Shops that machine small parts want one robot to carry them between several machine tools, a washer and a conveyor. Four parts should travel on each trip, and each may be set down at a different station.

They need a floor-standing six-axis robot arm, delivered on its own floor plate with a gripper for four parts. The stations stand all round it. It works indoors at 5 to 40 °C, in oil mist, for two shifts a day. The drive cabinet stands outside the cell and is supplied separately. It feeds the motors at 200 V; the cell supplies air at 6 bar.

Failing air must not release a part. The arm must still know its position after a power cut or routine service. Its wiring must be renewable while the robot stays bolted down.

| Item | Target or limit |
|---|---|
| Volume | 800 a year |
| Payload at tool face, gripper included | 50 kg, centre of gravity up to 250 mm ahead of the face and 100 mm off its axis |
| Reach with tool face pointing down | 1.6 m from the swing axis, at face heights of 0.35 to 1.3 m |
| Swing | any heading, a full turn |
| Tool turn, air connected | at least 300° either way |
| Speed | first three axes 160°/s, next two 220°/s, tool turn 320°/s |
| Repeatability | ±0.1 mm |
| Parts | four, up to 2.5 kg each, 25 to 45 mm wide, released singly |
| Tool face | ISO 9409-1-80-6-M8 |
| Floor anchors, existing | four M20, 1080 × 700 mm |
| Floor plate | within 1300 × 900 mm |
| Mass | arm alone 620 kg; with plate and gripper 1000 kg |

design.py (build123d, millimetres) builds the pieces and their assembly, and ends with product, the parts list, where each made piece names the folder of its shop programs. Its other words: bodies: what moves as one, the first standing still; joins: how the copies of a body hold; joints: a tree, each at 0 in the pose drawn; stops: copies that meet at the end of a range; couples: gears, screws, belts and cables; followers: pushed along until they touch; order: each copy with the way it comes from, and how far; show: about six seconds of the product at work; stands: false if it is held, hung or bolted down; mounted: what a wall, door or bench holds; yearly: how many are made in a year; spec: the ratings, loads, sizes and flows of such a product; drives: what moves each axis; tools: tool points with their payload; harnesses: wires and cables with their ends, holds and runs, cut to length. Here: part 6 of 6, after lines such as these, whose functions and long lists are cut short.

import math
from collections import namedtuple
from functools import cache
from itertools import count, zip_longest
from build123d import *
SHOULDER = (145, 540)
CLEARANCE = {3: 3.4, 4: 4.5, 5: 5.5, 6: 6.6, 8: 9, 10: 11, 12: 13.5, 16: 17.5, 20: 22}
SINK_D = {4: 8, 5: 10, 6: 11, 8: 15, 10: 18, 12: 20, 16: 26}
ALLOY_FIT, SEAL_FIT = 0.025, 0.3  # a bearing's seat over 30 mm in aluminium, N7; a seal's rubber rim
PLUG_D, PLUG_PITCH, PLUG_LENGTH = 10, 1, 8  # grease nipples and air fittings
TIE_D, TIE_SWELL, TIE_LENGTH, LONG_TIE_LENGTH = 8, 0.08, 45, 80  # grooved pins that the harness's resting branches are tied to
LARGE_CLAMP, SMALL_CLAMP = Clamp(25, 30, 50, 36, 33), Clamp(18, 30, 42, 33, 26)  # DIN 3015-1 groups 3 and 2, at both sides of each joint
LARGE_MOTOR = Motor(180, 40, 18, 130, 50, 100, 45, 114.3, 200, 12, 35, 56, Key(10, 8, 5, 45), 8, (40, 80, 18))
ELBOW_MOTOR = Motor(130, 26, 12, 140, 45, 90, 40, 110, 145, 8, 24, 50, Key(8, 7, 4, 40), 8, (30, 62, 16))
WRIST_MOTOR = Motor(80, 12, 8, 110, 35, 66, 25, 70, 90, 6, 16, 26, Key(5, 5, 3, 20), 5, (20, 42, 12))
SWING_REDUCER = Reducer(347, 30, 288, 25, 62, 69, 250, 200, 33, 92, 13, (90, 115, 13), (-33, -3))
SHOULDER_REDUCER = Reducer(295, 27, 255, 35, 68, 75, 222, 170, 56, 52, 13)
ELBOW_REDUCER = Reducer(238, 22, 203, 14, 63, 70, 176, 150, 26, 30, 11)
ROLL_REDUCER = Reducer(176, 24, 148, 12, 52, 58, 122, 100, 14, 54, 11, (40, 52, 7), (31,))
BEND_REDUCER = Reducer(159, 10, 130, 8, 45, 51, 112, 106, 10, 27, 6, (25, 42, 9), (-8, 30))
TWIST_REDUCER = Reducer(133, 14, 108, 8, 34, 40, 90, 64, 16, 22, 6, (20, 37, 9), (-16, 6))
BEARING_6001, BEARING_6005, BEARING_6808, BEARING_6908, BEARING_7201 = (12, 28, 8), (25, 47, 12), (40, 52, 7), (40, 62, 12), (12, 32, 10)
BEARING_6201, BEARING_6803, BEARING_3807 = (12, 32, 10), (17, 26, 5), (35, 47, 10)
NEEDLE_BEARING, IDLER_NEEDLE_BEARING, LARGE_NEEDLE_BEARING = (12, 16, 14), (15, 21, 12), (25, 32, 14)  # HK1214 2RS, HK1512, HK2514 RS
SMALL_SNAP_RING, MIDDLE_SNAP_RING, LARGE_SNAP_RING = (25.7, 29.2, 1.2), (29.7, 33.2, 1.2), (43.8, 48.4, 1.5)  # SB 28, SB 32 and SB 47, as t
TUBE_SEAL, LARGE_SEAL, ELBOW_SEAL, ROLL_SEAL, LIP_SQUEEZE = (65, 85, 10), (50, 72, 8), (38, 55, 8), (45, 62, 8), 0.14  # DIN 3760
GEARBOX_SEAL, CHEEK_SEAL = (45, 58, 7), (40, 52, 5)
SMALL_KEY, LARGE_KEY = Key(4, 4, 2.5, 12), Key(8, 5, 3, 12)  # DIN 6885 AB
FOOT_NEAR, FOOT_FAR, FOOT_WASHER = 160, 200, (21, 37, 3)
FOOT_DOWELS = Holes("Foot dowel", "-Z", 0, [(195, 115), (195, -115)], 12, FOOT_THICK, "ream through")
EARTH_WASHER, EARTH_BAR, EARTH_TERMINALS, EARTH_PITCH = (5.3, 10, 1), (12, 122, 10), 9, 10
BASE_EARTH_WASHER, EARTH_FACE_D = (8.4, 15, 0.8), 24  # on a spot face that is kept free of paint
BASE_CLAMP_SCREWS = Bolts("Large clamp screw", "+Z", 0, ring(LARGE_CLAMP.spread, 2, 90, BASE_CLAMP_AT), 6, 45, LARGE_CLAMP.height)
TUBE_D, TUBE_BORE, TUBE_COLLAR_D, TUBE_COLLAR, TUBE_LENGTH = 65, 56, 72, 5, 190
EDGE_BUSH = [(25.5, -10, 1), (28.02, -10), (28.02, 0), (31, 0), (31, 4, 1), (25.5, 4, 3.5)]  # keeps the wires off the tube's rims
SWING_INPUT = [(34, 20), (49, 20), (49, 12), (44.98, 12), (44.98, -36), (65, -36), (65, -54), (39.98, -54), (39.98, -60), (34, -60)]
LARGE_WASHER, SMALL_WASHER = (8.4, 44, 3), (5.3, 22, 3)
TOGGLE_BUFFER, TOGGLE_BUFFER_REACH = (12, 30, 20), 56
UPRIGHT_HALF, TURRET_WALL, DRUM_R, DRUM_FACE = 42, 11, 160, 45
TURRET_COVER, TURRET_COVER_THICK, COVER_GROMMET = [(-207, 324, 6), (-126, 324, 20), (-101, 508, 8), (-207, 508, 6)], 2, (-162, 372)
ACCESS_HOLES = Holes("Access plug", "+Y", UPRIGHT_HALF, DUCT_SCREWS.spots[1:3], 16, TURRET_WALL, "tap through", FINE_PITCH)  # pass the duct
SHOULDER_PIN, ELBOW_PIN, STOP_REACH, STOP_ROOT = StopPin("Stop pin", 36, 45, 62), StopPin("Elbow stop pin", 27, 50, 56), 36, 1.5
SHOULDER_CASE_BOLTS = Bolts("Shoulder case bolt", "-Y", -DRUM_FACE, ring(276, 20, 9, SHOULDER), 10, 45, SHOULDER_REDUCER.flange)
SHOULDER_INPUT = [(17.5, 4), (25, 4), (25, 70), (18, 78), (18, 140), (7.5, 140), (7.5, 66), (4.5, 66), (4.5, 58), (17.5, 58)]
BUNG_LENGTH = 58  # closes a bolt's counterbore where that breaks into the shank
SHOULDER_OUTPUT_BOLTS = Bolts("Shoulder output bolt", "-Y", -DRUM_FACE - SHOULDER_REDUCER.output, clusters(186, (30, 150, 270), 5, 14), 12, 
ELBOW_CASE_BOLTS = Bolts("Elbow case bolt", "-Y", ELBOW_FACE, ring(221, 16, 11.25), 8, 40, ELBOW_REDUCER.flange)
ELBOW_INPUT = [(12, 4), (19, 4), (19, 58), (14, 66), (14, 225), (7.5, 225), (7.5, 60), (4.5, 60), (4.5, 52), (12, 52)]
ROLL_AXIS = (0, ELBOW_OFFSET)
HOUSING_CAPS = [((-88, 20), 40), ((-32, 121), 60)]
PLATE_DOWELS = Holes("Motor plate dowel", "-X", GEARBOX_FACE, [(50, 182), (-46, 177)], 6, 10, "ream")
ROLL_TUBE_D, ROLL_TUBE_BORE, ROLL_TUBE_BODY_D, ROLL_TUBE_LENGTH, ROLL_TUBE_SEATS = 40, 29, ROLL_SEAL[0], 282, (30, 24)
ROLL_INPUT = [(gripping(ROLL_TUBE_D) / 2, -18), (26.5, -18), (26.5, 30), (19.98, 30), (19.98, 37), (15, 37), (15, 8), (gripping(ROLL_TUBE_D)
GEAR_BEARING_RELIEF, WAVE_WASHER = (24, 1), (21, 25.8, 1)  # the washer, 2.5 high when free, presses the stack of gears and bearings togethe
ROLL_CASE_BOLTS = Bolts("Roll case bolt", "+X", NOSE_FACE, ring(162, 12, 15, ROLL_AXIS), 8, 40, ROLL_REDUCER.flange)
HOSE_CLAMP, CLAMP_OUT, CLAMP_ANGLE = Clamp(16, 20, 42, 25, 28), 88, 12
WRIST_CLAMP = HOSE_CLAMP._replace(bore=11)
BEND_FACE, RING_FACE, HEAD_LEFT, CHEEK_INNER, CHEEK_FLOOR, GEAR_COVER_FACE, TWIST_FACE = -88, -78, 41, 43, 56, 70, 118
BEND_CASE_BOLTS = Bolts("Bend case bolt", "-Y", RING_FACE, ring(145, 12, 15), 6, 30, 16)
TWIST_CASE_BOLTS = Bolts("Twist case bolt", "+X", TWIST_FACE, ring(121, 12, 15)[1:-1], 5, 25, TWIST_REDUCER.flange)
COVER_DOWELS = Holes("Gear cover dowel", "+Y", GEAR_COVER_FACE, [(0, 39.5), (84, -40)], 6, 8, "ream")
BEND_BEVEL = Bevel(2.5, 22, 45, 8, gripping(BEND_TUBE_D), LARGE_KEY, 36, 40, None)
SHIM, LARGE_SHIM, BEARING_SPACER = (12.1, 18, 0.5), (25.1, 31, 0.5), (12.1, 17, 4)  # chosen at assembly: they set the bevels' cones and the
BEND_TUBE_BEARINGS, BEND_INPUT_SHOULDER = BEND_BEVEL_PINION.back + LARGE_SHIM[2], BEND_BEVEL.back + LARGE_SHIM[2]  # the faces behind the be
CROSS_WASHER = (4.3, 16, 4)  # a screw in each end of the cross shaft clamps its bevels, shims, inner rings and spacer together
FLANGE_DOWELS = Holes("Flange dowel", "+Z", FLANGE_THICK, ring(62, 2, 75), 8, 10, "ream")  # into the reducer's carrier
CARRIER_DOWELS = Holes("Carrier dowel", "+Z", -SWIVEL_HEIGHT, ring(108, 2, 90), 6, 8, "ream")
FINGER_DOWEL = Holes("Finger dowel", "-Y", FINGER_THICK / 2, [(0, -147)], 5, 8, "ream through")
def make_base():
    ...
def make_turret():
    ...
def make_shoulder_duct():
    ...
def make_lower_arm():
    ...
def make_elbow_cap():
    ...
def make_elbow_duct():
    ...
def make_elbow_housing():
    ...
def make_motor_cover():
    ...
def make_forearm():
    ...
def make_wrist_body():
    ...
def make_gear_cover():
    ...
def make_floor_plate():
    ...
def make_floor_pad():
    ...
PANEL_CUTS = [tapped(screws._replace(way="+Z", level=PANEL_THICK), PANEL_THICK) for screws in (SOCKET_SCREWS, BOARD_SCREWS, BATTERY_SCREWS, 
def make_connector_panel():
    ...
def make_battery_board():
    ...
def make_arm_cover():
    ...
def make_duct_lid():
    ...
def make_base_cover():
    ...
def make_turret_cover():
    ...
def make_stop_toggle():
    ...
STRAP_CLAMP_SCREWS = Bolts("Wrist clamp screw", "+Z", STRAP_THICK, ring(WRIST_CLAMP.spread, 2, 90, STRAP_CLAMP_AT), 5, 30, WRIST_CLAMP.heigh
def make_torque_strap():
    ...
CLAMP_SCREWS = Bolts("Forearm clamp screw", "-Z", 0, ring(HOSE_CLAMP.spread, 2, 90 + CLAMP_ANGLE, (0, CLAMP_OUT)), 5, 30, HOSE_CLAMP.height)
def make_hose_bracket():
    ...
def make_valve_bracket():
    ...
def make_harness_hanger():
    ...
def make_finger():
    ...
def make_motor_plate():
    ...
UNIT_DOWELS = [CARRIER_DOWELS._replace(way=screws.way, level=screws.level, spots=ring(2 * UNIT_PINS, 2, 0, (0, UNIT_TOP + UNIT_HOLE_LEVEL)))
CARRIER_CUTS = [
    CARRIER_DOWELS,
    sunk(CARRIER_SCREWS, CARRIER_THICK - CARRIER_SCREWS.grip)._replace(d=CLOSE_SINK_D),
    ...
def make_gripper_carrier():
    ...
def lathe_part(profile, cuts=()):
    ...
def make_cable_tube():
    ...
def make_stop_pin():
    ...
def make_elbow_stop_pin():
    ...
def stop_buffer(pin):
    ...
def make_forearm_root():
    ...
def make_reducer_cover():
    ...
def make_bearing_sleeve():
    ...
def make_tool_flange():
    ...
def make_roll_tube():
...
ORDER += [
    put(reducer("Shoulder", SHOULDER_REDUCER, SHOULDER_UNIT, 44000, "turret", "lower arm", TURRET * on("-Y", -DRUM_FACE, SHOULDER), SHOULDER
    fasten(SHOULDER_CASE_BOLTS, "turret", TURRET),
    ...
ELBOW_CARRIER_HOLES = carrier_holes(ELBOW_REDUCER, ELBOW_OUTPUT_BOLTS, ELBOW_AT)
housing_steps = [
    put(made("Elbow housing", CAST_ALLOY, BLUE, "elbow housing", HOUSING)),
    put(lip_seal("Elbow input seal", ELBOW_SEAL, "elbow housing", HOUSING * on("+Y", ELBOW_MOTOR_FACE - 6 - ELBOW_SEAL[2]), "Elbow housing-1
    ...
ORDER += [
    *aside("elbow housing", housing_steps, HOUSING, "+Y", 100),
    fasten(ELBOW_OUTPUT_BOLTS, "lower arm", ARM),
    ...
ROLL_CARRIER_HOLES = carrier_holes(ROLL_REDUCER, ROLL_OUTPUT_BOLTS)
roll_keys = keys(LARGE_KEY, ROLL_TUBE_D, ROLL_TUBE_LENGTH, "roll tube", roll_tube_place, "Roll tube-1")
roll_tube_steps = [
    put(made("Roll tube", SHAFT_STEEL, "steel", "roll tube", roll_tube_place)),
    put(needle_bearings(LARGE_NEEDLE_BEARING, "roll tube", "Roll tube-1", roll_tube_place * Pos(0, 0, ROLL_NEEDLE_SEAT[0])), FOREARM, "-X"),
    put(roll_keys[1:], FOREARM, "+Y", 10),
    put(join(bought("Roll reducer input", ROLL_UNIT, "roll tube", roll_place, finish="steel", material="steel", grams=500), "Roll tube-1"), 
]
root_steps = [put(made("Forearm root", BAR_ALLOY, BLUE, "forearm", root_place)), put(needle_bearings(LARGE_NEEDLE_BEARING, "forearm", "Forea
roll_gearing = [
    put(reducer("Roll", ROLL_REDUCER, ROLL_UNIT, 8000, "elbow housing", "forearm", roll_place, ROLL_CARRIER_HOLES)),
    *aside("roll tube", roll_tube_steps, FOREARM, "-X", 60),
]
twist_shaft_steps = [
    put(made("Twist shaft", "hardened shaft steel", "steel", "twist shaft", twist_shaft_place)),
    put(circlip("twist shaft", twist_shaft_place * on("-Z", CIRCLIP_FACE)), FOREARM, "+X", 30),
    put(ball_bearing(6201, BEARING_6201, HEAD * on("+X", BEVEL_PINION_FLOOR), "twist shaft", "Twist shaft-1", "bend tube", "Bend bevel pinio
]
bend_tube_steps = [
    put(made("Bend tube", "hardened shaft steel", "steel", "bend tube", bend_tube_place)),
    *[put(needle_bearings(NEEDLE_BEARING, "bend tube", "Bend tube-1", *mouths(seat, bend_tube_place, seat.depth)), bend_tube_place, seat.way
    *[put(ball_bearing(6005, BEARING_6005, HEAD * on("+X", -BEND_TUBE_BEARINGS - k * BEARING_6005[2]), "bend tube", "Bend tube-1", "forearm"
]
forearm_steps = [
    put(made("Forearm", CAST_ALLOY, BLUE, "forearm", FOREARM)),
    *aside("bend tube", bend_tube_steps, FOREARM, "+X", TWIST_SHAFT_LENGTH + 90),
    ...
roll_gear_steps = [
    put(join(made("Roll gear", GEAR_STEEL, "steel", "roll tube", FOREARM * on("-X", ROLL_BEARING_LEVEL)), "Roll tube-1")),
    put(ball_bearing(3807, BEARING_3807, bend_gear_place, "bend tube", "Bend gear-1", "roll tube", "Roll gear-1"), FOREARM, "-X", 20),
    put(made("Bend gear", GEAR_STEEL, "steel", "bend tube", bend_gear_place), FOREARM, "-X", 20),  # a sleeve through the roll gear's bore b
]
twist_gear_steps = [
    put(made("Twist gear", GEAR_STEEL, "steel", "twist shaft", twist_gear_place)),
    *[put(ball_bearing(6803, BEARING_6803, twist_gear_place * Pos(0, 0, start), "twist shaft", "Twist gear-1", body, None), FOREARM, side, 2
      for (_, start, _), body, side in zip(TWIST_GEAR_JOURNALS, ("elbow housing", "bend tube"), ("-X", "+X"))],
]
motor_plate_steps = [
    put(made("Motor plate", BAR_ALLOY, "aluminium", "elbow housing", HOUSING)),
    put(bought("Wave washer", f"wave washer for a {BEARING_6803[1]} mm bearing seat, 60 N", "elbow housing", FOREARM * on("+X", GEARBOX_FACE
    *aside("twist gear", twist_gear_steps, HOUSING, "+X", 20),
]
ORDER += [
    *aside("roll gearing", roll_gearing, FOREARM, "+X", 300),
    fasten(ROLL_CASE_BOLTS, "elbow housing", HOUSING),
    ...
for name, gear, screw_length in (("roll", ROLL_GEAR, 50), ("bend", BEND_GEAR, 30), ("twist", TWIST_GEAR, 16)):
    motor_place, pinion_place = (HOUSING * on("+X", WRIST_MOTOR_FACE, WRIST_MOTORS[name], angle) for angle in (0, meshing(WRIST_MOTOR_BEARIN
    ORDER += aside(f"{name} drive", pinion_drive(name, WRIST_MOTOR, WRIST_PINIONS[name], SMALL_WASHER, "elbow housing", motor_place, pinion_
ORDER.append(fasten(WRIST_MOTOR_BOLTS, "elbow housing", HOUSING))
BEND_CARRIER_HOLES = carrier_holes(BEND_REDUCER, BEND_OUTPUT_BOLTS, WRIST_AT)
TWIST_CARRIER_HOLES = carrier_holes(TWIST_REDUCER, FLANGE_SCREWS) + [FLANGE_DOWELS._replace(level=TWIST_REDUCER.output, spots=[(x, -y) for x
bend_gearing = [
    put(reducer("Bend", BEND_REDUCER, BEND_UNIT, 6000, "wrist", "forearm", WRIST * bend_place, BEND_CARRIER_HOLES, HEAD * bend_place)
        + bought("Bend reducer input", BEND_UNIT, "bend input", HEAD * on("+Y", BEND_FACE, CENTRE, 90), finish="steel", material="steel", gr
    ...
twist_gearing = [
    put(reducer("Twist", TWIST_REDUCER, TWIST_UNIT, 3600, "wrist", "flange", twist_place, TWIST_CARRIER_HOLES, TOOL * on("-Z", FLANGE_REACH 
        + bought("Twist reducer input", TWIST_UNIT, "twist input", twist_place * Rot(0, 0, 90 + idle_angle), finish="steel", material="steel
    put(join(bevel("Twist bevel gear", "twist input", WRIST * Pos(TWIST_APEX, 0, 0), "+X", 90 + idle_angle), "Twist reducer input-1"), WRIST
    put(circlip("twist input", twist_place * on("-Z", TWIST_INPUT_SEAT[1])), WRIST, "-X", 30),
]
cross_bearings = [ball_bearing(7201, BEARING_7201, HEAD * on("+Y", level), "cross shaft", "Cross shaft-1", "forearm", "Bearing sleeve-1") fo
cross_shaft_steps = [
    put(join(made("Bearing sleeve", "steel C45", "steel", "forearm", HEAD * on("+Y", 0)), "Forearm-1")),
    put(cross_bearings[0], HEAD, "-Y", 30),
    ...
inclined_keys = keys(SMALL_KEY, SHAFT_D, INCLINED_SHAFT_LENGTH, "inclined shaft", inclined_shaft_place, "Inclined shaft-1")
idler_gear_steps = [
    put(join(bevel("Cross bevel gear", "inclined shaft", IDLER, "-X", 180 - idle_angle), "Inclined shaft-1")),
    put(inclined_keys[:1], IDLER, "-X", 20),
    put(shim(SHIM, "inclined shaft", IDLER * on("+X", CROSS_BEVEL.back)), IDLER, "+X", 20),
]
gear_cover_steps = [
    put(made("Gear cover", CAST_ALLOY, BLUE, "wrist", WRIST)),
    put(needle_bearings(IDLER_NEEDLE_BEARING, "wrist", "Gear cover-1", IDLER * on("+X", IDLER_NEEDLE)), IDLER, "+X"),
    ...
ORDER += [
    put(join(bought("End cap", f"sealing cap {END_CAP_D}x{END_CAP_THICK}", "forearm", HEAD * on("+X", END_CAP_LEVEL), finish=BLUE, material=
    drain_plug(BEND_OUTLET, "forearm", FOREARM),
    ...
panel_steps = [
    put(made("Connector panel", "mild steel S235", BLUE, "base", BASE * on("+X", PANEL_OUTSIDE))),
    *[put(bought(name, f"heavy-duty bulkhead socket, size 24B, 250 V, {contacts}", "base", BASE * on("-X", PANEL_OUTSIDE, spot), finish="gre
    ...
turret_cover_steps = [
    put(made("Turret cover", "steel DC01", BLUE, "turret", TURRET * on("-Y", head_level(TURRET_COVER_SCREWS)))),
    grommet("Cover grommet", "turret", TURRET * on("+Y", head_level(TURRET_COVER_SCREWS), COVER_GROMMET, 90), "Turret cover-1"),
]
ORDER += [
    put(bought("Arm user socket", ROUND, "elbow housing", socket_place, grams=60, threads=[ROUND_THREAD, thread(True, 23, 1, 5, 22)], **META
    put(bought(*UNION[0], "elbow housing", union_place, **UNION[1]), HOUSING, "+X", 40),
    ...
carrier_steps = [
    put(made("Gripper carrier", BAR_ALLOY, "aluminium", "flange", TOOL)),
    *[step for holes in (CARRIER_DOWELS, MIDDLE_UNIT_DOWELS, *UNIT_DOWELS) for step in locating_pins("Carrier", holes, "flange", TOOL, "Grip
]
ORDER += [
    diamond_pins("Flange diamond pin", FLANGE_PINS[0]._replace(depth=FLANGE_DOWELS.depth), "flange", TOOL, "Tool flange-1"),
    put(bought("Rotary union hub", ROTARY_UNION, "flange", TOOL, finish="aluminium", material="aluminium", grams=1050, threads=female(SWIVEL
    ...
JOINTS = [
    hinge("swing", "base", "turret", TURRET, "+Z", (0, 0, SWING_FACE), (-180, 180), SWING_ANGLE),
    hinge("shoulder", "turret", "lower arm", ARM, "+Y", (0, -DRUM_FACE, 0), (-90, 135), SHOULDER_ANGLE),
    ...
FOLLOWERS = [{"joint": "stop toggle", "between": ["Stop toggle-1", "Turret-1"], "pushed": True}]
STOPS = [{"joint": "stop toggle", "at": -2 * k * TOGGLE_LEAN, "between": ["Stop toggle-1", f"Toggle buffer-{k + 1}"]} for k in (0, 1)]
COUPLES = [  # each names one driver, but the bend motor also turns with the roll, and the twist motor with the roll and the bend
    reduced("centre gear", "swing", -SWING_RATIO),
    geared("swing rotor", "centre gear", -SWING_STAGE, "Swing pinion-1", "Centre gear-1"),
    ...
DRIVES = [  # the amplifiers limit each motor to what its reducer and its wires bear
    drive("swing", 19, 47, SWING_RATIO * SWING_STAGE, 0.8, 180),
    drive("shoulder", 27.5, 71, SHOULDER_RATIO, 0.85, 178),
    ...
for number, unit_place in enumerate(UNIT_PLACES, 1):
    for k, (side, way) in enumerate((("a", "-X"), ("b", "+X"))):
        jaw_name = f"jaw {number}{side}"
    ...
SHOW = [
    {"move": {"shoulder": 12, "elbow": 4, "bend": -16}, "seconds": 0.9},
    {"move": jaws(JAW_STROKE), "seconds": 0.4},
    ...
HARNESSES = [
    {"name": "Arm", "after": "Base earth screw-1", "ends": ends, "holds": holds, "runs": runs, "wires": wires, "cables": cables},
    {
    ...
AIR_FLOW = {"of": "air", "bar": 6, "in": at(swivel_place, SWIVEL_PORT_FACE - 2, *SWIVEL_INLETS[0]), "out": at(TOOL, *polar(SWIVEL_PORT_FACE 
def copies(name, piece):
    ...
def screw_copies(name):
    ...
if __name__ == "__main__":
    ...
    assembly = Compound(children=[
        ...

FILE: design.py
        PLACES["Swing reducer carrier"][0] * make_reducer_carrier(SWING_REDUCER, SWING_CARRIER_HOLES, TUBE_D + 2, SWING_INPUT[0][1] + 0.1),  # Swing reducer carrier-1
        *copies("Swing main bearing", make_reducer_bearing(SWING_REDUCER)),  # Swing main bearing
        PLACES["Swing output seal"][0] * make_reducer_seal(SWING_REDUCER),  # Swing output seal-1
        PLACES["Swing O ring"][0] * make_reducer_o_ring(SWING_REDUCER),  # Swing O ring-1
        PLACES["Swing reducer input"][0] * make_swing_reducer_input(),  # Swing reducer input-1
        *copies("Swing input bearing", make_washer(SWING_REDUCER.input_bearing)),  # Swing input bearing
        PLACES["Centre gear"][0] * make_centre_gear(),  # Centre gear-1
        *screw_copies("Centre gear screw"),  # Centre gear screw
        PLACES["Turret"][0] * make_turret(),  # Turret-1
        PLACES["Tube seal"][0] * make_lip_seal(TUBE_SEAL),  # Tube seal-1
        PLACES["Shoulder input seal"][0] * make_lip_seal(LARGE_SEAL),  # Shoulder input seal-1
        *copies("Tie pin", make_pin(TIE_D + TIE_SWELL, TIE_LENGTH)),  # Tie pin
        *copies("Long tie pin", make_pin(TIE_D + TIE_SWELL, LONG_TIE_LENGTH)),  # Long tie pin
        *screw_copies("Swing case bolt"),  # Swing case bolt
        PLACES["Base"][0] * make_base(),  # Base-1
        *screw_copies("Swing output bolt"),  # Swing output bolt
        PLACES["Cable tube"][0] * make_cable_tube(),  # Cable tube-1
        *copies("Edge bush", lathe_part(EDGE_BUSH)),  # Edge bush
        PLACES["Base cover"][0] * make_base_cover(),  # Base cover-1
        *screw_copies("Base cover screw"),  # Base cover screw
        *copies("Toggle buffer", make_washer(TOGGLE_BUFFER)),  # Toggle buffer
        PLACES["Stop toggle"][0] * make_stop_toggle(),  # Stop toggle-1
        PLACES["Toggle pivot"][0] * make_toggle_pivot(),  # Toggle pivot-1
        *copies("Drain plug", make_screw_plug(PLUG_D)),  # Drain plug
        *copies("Access plug", make_screw_plug(ACCESS_HOLES.d)),  # Access plug
        PLACES["Harness hanger"][0] * make_harness_hanger(),  # Harness hanger-1
        *screw_copies("Hanger screw"),  # Hanger screw
        PLACES["Base earth washer"][0] * make_washer(BASE_EARTH_WASHER),  # Base earth washer-1
        *screw_copies("Base earth screw"),  # Base earth screw
        *copies("Large harness clamp", make_clamp(LARGE_CLAMP, CLEARANCE[BASE_CLAMP_SCREWS.d])),  # Large harness clamp
        *screw_copies("Large clamp screw"),  # Large clamp screw
        *copies("Small harness clamp", make_clamp(SMALL_CLAMP, CLAMP_THREADS.d)),  # Small harness clamp
        *screw_copies("Duct clamp screw"),  # Duct clamp screw
        *screw_copies("Arm clamp screw"),  # Arm clamp screw
        PLACES["Floor plate"][0] * make_floor_plate(),  # Floor plate-1
        *copies("Floor pad", make_floor_pad()),  # Floor pad
        *copies("Foot dowel", make_pin(FOOT_DOWELS.d, 40)),  # Foot dowel
        *copies("Foot washer", make_washer(FOOT_WASHER)),  # Foot washer
        *screw_copies("Foot bolt"),  # Foot bolt
        *copies("Grease nipple", make_grease_nipple()),  # Grease nipple
        PLACES["Shoulder reducer case"][0] * make_reducer_case(SHOULDER_REDUCER, SHOULDER_CASE_BOLTS, SHOULDER),  # Shoulder reducer case-1
        PLACES["Shoulder reducer carrier"][0] * make_reducer_carrier(SHOULDER_REDUCER, SHOULDER_CARRIER_HOLES),  # Shoulder reducer carrier-1
        *copies("Shoulder main bearing", make_reducer_bearing(SHOULDER_REDUCER)),  # Shoulder main bearing
        PLACES["Shoulder output seal"][0] * make_reducer_seal(SHOULDER_REDUCER),  # Shoulder output seal-1
        PLACES["Shoulder O ring"][0] * make_reducer_o_ring(SHOULDER_REDUCER),  # Shoulder O ring-1
        *screw_copies("Shoulder case bolt"),  # Shoulder case bolt
        *copies("Stop pin", make_stop_pin()),  # Stop pin
        *copies("Stop buffer", make_washer(stop_buffer(SHOULDER_PIN))),  # Stop buffer
        PLACES["Elbow stop pin"][0] * make_elbow_stop_pin(),  # Elbow stop pin-1
        PLACES["Elbow stop buffer"][0] * make_washer(stop_buffer(ELBOW_PIN)),  # Elbow stop buffer-1
        PLACES["Lower arm"][0] * make_lower_arm(),  # Lower arm-1
        *screw_copies("Shoulder output bolt"),  # Shoulder output bolt

        *copies("Bung", make_pin(SINK_D[SHOULDER_OUTPUT_BOLTS.d] + 2 * SEAL_FIT, BUNG_LENGTH)),  # Bung
        *copies("Earth washer", make_washer(EARTH_WASHER)),  # Earth washer
        *screw_copies("Arm earth screw"),  # Arm earth screw
        PLACES["Shoulder duct"][0] * make_shoulder_duct(),  # Shoulder duct-1
        *screw_copies("Shoulder duct screw"),  # Shoulder duct screw
        *copies("Large motor stator", make_motor_stator(LARGE_MOTOR)),  # Large motor stator
        *copies("Large motor rotor", make_motor_rotor(LARGE_MOTOR)),  # Large motor rotor
        *copies("Large motor brake", make_motor_brake(LARGE_MOTOR)),  # Large motor brake
        *copies("Large motor encoder", make_motor_encoder(LARGE_MOTOR)),  # Large motor encoder
        *copies("Large motor frame", make_motor_frame(LARGE_MOTOR)),  # Large motor frame
        *copies("Large motor bearing", make_motor_bearing(LARGE_MOTOR)),  # Large motor bearing
        PLACES["Shoulder reducer input"][0] * make_keyed_input(SHOULDER_INPUT, LARGE_MOTOR.shaft_d, LARGE_MOTOR.key, 0, LARGE_MOTOR.shaft),  # Shoulder reducer input-1
        *screw_copies("Input gear screw"),  # Input gear screw
        *screw_copies("Shoulder motor bolt"),  # Shoulder motor bolt
        PLACES["Swing pinion"][0] * make_swing_pinion(),  # Swing pinion-1
        PLACES["Large end washer"][0] * make_washer(LARGE_WASHER),  # Large end washer-1
        *screw_copies("Swing pinion screw"),  # Swing pinion screw
        *screw_copies("Swing motor bolt"),  # Swing motor bolt
        PLACES["Grommet"][0] * make_grommet(TURRET_WALL, "shoulder"),  # Grommet-1
        PLACES["Elbow grommet"][0] * make_grommet(TURRET_WALL, "elbow"),  # Elbow grommet-1
        PLACES["Turret cover"][0] * make_turret_cover(),  # Turret cover-1
        PLACES["Cover grommet"][0] * make_grommet(TURRET_COVER_THICK, "swing"),  # Cover grommet-1
        *screw_copies("Turret cover screw"),  # Turret cover screw
        *copies("Eyebolt", make_eyebolt()),  # Eyebolt
        PLACES["Elbow housing"][0] * make_elbow_housing(),  # Elbow housing-1
        PLACES["Elbow input seal"][0] * make_lip_seal(ELBOW_SEAL),  # Elbow input seal-1
        PLACES["Elbow reducer case"][0] * make_reducer_case(ELBOW_REDUCER, ELBOW_CASE_BOLTS),  # Elbow reducer case-1
        PLACES["Elbow reducer carrier"][0] * make_reducer_carrier(ELBOW_REDUCER, ELBOW_CARRIER_HOLES),  # Elbow reducer carrier-1
        *copies("Elbow main bearing", make_reducer_bearing(ELBOW_REDUCER)),  # Elbow main bearing
        PLACES["Elbow output seal"][0] * make_reducer_seal(ELBOW_REDUCER),  # Elbow output seal-1
        PLACES["Elbow O ring"][0] * make_reducer_o_ring(ELBOW_REDUCER),  # Elbow O ring-1
        *screw_copies("Elbow case bolt"),  # Elbow case bolt
        PLACES["Gearbox seal"][0] * make_lip_seal(GEARBOX_SEAL),  # Gearbox seal-1
        PLACES["Roll input seal"][0] * make_lip_seal(ROLL_SEAL),  # Roll input seal-1
        PLACES["Elbow duct"][0] * make_elbow_duct(),  # Elbow duct-1
        *screw_copies("Elbow output bolt"),  # Elbow output bolt
        PLACES["Elbow cap"][0] * make_elbow_cap(),  # Elbow cap-1
        *screw_copies("Elbow cap screw"),  # Elbow cap screw
        *screw_copies("Elbow duct screw"),  # Elbow duct screw
        PLACES["Elbow motor stator"][0] * make_motor_stator(ELBOW_MOTOR),  # Elbow motor stator-1
        PLACES["Elbow motor rotor"][0] * make_motor_rotor(ELBOW_MOTOR),  # Elbow motor rotor-1
        PLACES["Elbow motor brake"][0] * make_motor_brake(ELBOW_MOTOR),  # Elbow motor brake-1
        PLACES["Elbow motor encoder"][0] * make_motor_encoder(ELBOW_MOTOR),  # Elbow motor encoder-1
        PLACES["Elbow motor frame"][0] * make_motor_frame(ELBOW_MOTOR),  # Elbow motor frame-1
        *copies("Elbow motor bearing", make_motor_bearing(ELBOW_MOTOR)),  # Elbow motor bearing
        PLACES["Elbow reducer input"][0] * make_keyed_input(ELBOW_INPUT, ELBOW_MOTOR.shaft_d, ELBOW_MOTOR.key, 0, ELBOW_MOTOR.shaft),  # Elbow reducer input-1
        *screw_copies("Elbow motor bolt"),  # Elbow motor bolt
        *copies("Large key", make_key(LARGE_KEY)),  # Large key
        *copies("Small key", make_key(SMALL_KEY)),  # Small key
        PLACES["Roll tube"][0] * make_roll_tube(),  # Roll tube-1
        *copies("Large needle bearing", make_needle_bearing(LARGE_NEEDLE_BEARING)),  # Large needle bearing
        PLACES["Forearm root"][0] * make_forearm_root(),  # Forearm root-1
        PLACES["Roll reducer case"][0] * make_reducer_case(ROLL_REDUCER, ROLL_CASE_BOLTS, ROLL_AXIS),  # Roll reducer case-1
        PLACES["Roll reducer carrier"][0] * make_reducer_carrier(ROLL_REDUCER, ROLL_CARRIER_HOLES, 2 * ROLL_INPUT[-2][0], *ROLL_REDUCER.input_levels),  # Roll reducer carrier-1
        *copies("Roll main bearing", make_reducer_bearing(ROLL_REDUCER)),  # Roll main bearing
        PLACES["Roll output seal"][0] * make_reducer_seal(ROLL_REDUCER),  # Roll output seal-1
        PLACES["Roll O ring"][0] * make_reducer_o_ring(ROLL_REDUCER),  # Roll O ring-1
        PLACES["Roll reducer input"][0] * make_keyed_input(ROLL_INPUT, ROLL_TUBE_D, LARGE_KEY, ROLL_INPUT[0][1], ROLL_INPUT[-1][1]),  # Roll reducer input-1
        PLACES["Roll input bearing"][0] * make_washer(ROLL_REDUCER.input_bearing),  # Roll input bearing-1
        PLACES["Twist shaft"][0] * make_twist_shaft(),  # Twist shaft-1
        *copies("Mitre gear", make_mitre_gear()),  # Mitre gear
        *copies("Circlip", make_circlip()),  # Circlip
        PLACES["Bearing 6201 inner ring"][0] * make_inner_ring(BEARING_6201),  # Bearing 6201 inner ring-1
        PLACES["Bearing 6201 outer ring"][0] * make_outer_ring(BEARING_6201),  # Bearing 6201 outer ring-1
        PLACES["Middle snap ring"][0] * make_snap_ring(MIDDLE_SNAP_RING),  # Middle snap ring-1
        PLACES["Bend tube"][0] * make_bend_tube(),  # Bend tube-1
        *copies("Needle bearing", make_needle_bearing(NEEDLE_BEARING)),  # Needle bearing
        *copies("Bearing 6005 inner ring", make_inner_ring(BEARING_6005)),  # Bearing 6005 inner ring
        *copies("Bearing 6005 outer ring", make_outer_ring(BEARING_6005)),  # Bearing 6005 outer ring
        PLACES["Large snap ring"][0] * make_snap_ring(LARGE_SNAP_RING),  # Large snap ring-1
        PLACES["Bend bevel pinion"][0] * make_bend_bevel_pinion(),  # Bend bevel pinion-1
        PLACES["Bend bevel gear"][0] * make_bend_bevel_gear(),  # Bend bevel gear-1
        *screw_copies("Roll case bolt"),  # Roll case bolt
        PLACES["Bearing 6908 inner ring"][0] * make_inner_ring(BEARING_6908),  # Bearing 6908 inner ring-1
        PLACES["Bearing 6908 outer ring"][0] * make_outer_ring(BEARING_6908),  # Bearing 6908 outer ring-1
        PLACES["Roll gear"][0] * make_roll_gear(),  # Roll gear-1
        *screw_copies("Roll output bolt"),  # Roll output bolt
        PLACES["Forearm"][0] * make_forearm(),  # Forearm-1
        *screw_copies("Forearm bolt"),  # Forearm bolt
        PLACES["Bend gear"][0] * make_bend_gear(),  # Bend gear-1
        PLACES["Bearing 3807 inner ring"][0] * make_inner_ring(BEARING_3807),  # Bearing 3807 inner ring-1
        PLACES["Bearing 3807 outer ring"][0] * make_outer_ring(BEARING_3807),  # Bearing 3807 outer ring-1
        *copies("Bearing 6803 inner ring", make_inner_ring(BEARING_6803)),  # Bearing 6803 inner ring
        *copies("Bearing 6803 outer ring", make_outer_ring(BEARING_6803)),  # Bearing 6803 outer ring
        PLACES["Wave washer"][0] * make_washer(WAVE_WASHER),  # Wave washer-1
        PLACES["Twist gear"][0] * make_twist_gear(),  # Twist gear-1
        PLACES["Plate dowel"][0] * make_pin(PLATE_DOWELS.d, 2 * PLATE_DOWELS.depth),  # Plate dowel-1
        PLACES["Plate diamond pin"][0] * make_diamond_pin(PLATE_DOWELS),  # Plate diamond pin-1
        PLACES["Motor plate"][0] * make_motor_plate(),  # Motor plate-1
        *screw_copies("Motor plate screw"),  # Motor plate screw
        *copies("Wrist motor stator", make_motor_stator(WRIST_MOTOR)),  # Wrist motor stator
        *copies("Wrist motor rotor", make_motor_rotor(WRIST_MOTOR)),  # Wrist motor rotor
        *copies("Wrist motor brake", make_motor_brake(WRIST_MOTOR)),  # Wrist motor brake
        *copies("Wrist motor encoder", make_motor_encoder(WRIST_MOTOR)),  # Wrist motor encoder
        *copies("Wrist motor frame", make_motor_frame(WRIST_MOTOR)),  # Wrist motor frame
        *copies("Wrist motor bearing", make_motor_bearing(WRIST_MOTOR)),  # Wrist motor bearing
        PLACES["Roll pinion"][0] * make_roll_pinion(),  # Roll pinion-1
        *copies("Small end washer", make_washer(SMALL_WASHER)),  # Small end washer
        *screw_copies("Roll pinion screw"),  # Roll pinion screw
        PLACES["Bend pinion"][0] * make_bend_pinion(),  # Bend pinion-1
        *screw_copies("Bend pinion screw"),  # Bend pinion screw
        PLACES["Twist pinion"][0] * make_twist_pinion(),  # Twist pinion-1
        *screw_copies("Twist pinion screw"),  # Twist pinion screw
        *screw_copies("Wrist motor bolt"),  # Wrist motor bolt
        PLACES["Bend reducer case"][0] * make_reducer_case(BEND_REDUCER, BEND_CASE_BOLTS),  # Bend reducer case-1
        PLACES["Bend reducer carrier"][0] * make_reducer_carrier(BEND_REDUCER, BEND_CARRIER_HOLES, BEND_BEVEL.hub_d + 4, -BEND_FACE - BEND_INPUT_SHOULDER - 0.2),  # Bend reducer carrier-1
        *copies("Bend main bearing", make_reducer_bearing(BEND_REDUCER)),  # Bend main bearing
        PLACES["Bend output seal"][0] * make_reducer_seal(BEND_REDUCER),  # Bend output seal-1
        PLACES["Bend O ring"][0] * make_reducer_o_ring(BEND_REDUCER),  # Bend O ring-1
        PLACES["Bend reducer input"][0] * make_bend_reducer_input(),  # Bend reducer input-1
        *copies("Bend input bearing", make_washer(BEND_REDUCER.input_bearing)),  # Bend input bearing
        PLACES["Twist reducer case"][0] * make_reducer_case(TWIST_REDUCER, TWIST_CASE_BOLTS),  # Twist reducer case-1
        PLACES["Twist reducer carrier"][0] * make_reducer_carrier(TWIST_REDUCER, TWIST_CARRIER_HOLES, TWIST_REDUCER.bore),  # Twist reducer carrier-1
        *copies("Twist main bearing", make_reducer_bearing(TWIST_REDUCER)),  # Twist main bearing
        PLACES["Twist output seal"][0] * make_reducer_seal(TWIST_REDUCER),  # Twist output seal-1
        PLACES["Twist O ring"][0] * make_reducer_o_ring(TWIST_REDUCER),  # Twist O ring-1
        PLACES["Twist reducer input"][0] * make_twist_reducer_input(),  # Twist reducer input-1
        *copies("Twist input bearing", make_washer(TWIST_REDUCER.input_bearing)),  # Twist input bearing
        *copies("Twist bevel gear", make_twist_bevel_gear()),  # Twist bevel gear
        PLACES["Bearing sleeve"][0] * make_bearing_sleeve(),  # Bearing sleeve-1
        *screw_copies("Sleeve screw"),  # Sleeve screw
        *copies("Bearing 7201 inner ring", make_inner_ring(BEARING_7201)),  # Bearing 7201 inner ring
        *copies("Bearing 7201 outer ring", make_outer_ring(BEARING_7201)),  # Bearing 7201 outer ring
        *copies("Bearing spacer", make_washer(BEARING_SPACER)),  # Bearing spacer
        *copies("Shim", make_washer(SHIM)),  # Shim
        *copies("Large shim", make_washer(LARGE_SHIM)),  # Large shim
        PLACES["Cheek seal"][0] * make_lip_seal(CHEEK_SEAL),  # Cheek seal-1
        PLACES["Idler needle bearing"][0] * make_needle_bearing(IDLER_NEEDLE_BEARING),  # Idler needle bearing-1
        PLACES["Small snap ring"][0] * make_snap_ring(SMALL_SNAP_RING),  # Small snap ring-1
        *copies("Bearing 6001 inner ring", make_inner_ring(BEARING_6001)),  # Bearing 6001 inner ring
        *copies("Bearing 6001 outer ring", make_outer_ring(BEARING_6001)),  # Bearing 6001 outer ring
        PLACES["Cross shaft"][0] * make_cross_shaft(),  # Cross shaft-1
        *copies("Cross shaft washer", make_washer(CROSS_WASHER)),  # Cross shaft washer
        *screw_copies("Cross shaft screw"),  # Cross shaft screw
        PLACES["Bearing 6808 inner ring"][0] * make_inner_ring(BEARING_6808),  # Bearing 6808 inner ring-1
        PLACES["Bearing 6808 outer ring"][0] * make_outer_ring(BEARING_6808),  # Bearing 6808 outer ring-1
        *copies("Cross bevel gear", make_cross_bevel_gear()),  # Cross bevel gear
        PLACES["Gear cover"][0] * make_gear_cover(),  # Gear cover-1
        PLACES["Gear cover dowel"][0] * make_pin(COVER_DOWELS.d, 2 * COVER_DOWELS.depth),  # Gear cover dowel-1
        PLACES["Gear cover diamond pin"][0] * make_diamond_pin(COVER_DOWELS),  # Gear cover diamond pin-1
        PLACES["Inclined shaft"][0] * make_inclined_shaft(),  # Inclined shaft-1
        PLACES["End cap"][0] * make_end_cap(),  # End cap-1
        PLACES["Wrist body"][0] * make_wrist_body(),  # Wrist body-1
        *screw_copies("Bend output bolt"),  # Bend output bolt
        PLACES["Reducer cover"][0] * make_reducer_cover(),  # Reducer cover-1
        *screw_copies("Bend case bolt"),  # Bend case bolt
        *screw_copies("Twist case bolt"),  # Twist case bolt
        *screw_copies("Gear cover screw"),  # Gear cover screw
        *copies("Window plug", make_window_plug()),  # Window plug
        PLACES["Tool flange"][0] * make_tool_flange(),  # Tool flange-1
        *copies("Flange diamond pin", make_diamond_pin(FLANGE_DOWELS)),  # Flange diamond pin
        *screw_copies("Flange screw"),  # Flange screw
        PLACES["Connector panel"][0] * make_connector_panel(),  # Connector panel-1
        PLACES["Power socket"][0] * make_hood_socket(),  # Power socket-1
        PLACES["Signal socket"][0] * make_hood_socket(),  # Signal socket-1
        PLACES["Earth bar"][0] * make_earth_bar(),  # Earth bar-1
        *screw_copies("Panel earth screw"),  # Panel earth screw
        *screw_copies("Socket screw"),  # Socket screw
        PLACES["Base user socket"][0] * make_round_socket(),  # Base user socket-1
        *copies("Air union", make_air_union()),  # Air union
        PLACES["Socket nut"][0] * make_lock_nut(20),  # Socket nut-1
        PLACES["Union nut"][0] * make_lock_nut(16),  # Union nut-1
        *copies("Standoff", make_standoff()),  # Standoff
        PLACES["Battery board"][0] * make_battery_board(),  # Battery board-1
        *screw_copies("Board screw"),  # Board screw
        PLACES["Battery"][0] * make_battery(),  # Battery-1
        *screw_copies("Battery screw"),  # Battery screw
        PLACES["Arm user socket"][0] * make_round_socket(),  # Arm user socket-1
        *screw_copies("Panel screw"),  # Panel screw
        *copies("Arm cover", make_arm_cover()),  # Arm cover
        *screw_copies("Arm cover screw"),  # Arm cover screw
        PLACES["Duct lid"][0] * make_duct_lid(),  # Duct lid-1
        *screw_copies("Duct lid screw"),  # Duct lid screw
        PLACES["Motor cover"][0] * make_motor_cover(),  # Motor cover-1
        *screw_copies("Motor cover screw"),  # Motor cover screw
        PLACES["Small cap plug"][0] * make_cap_plug(HOUSING_CAPS[0][1]),  # Small cap plug-1
        *copies("Large cap plug", make_cap_plug(HOUSING_CAPS[1][1])),  # Large cap plug
        PLACES["Rotary union hub"][0] * make_rotary_union_hub(),  # Rotary union hub-1
        PLACES["Rotary union ring"][0] * make_rotary_union_ring(),  # Rotary union ring-1
        PLACES["Torque strap"][0] * make_torque_strap(),  # Torque strap-1
        *screw_copies("Strap screw"),  # Strap screw
        PLACES["Gripper carrier"][0] * make_gripper_carrier(),  # Gripper carrier-1
        *copies("Carrier dowel", make_pin(CARRIER_DOWELS.d, 2 * CARRIER_DOWELS.depth)),  # Carrier dowel
        *copies("Carrier diamond pin", make_diamond_pin(CARRIER_DOWELS)),  # Carrier diamond pin
        *screw_copies("Adapter screw"),  # Adapter screw
        *screw_copies("Carrier screw"),  # Carrier screw
        *copies("Jaw cylinder", make_jaw_cylinder()),  # Jaw cylinder
        *copies("Jaw guide", make_jaw_guide()),  # Jaw guide
        *copies("Jaw pinion", make_jaw_pinion()),  # Jaw pinion
        *copies("Jaw", make_jaw()),  # Jaw
        *copies("Finger", make_finger()),  # Finger
        *copies("Finger dowel", make_pin(FINGER_DOWEL.d, 2 * FINGER_DOWEL.depth)),  # Finger dowel
        *screw_copies("Finger screw"),  # Finger screw
        *screw_copies("Middle unit screw"),  # Middle unit screw
        *screw_copies("End unit screw"),  # End unit screw
        *screw_copies("Side unit screw"),  # Side unit screw
        PLACES["Throttle"][0] * make_throttle(),  # Throttle-1
        PLACES["Valve bracket"][0] * make_valve_bracket(),  # Valve bracket-1
        *screw_copies("Valve bracket screw"),  # Valve bracket screw
        PLACES["Air filter"][0] * make_air_filter(),  # Air filter-1
        PLACES["Valve"][0] * make_valve(),  # Valve-1
        *screw_copies("Valve screw"),  # Valve screw
        PLACES["Round plug"][0] * make_round_plug(),  # Round plug-1
        PLACES["Hose bracket"][0] * make_hose_bracket(),  # Hose bracket-1
        *screw_copies("Hose bracket screw"),  # Hose bracket screw
        PLACES["Hose clamp"][0] * make_clamp(HOSE_CLAMP, CLEARANCE[CLAMP_SCREWS.d]),  # Hose clamp-1
        PLACES["Wrist hose clamp"][0] * make_clamp(WRIST_CLAMP, CLEARANCE[STRAP_CLAMP_SCREWS.d]),  # Wrist hose clamp-1
        *screw_copies("Forearm clamp screw"),  # Forearm clamp screw
        *screw_copies("Wrist clamp screw"),  # Wrist clamp screw
    ])

product = {
    "name": "Six-axis handling robot, 50 kg payload",
    "yearly": 800,
    "pieces": PIECES,
    "bodies": BODIES,
    "joins": JOINS,
    "joints": JOINTS,
    "couples": COUPLES,
    "followers": FOLLOWERS,
    "stops": STOPS,
    "drives": DRIVES,
    "tools": [{"on": "Tool flange-1", "at": at(TOOL, 0, 0, 0), "payload_kg": 50}],
    "harnesses": HARNESSES,
    "order": ORDER,
    "show": SHOW,
    "stands": False,
    "mounted": ["Floor plate-1"],  # by four M20 anchors, which belong to the floor
    "spec": {"grams": 550000 + 310000 + 18000, "volts": 200, "mates": [["Tool flange-1", "PCD 80"]], "flows": [AIR_FLOW]},  # the arm, and estimates for floor plate and gripper
}
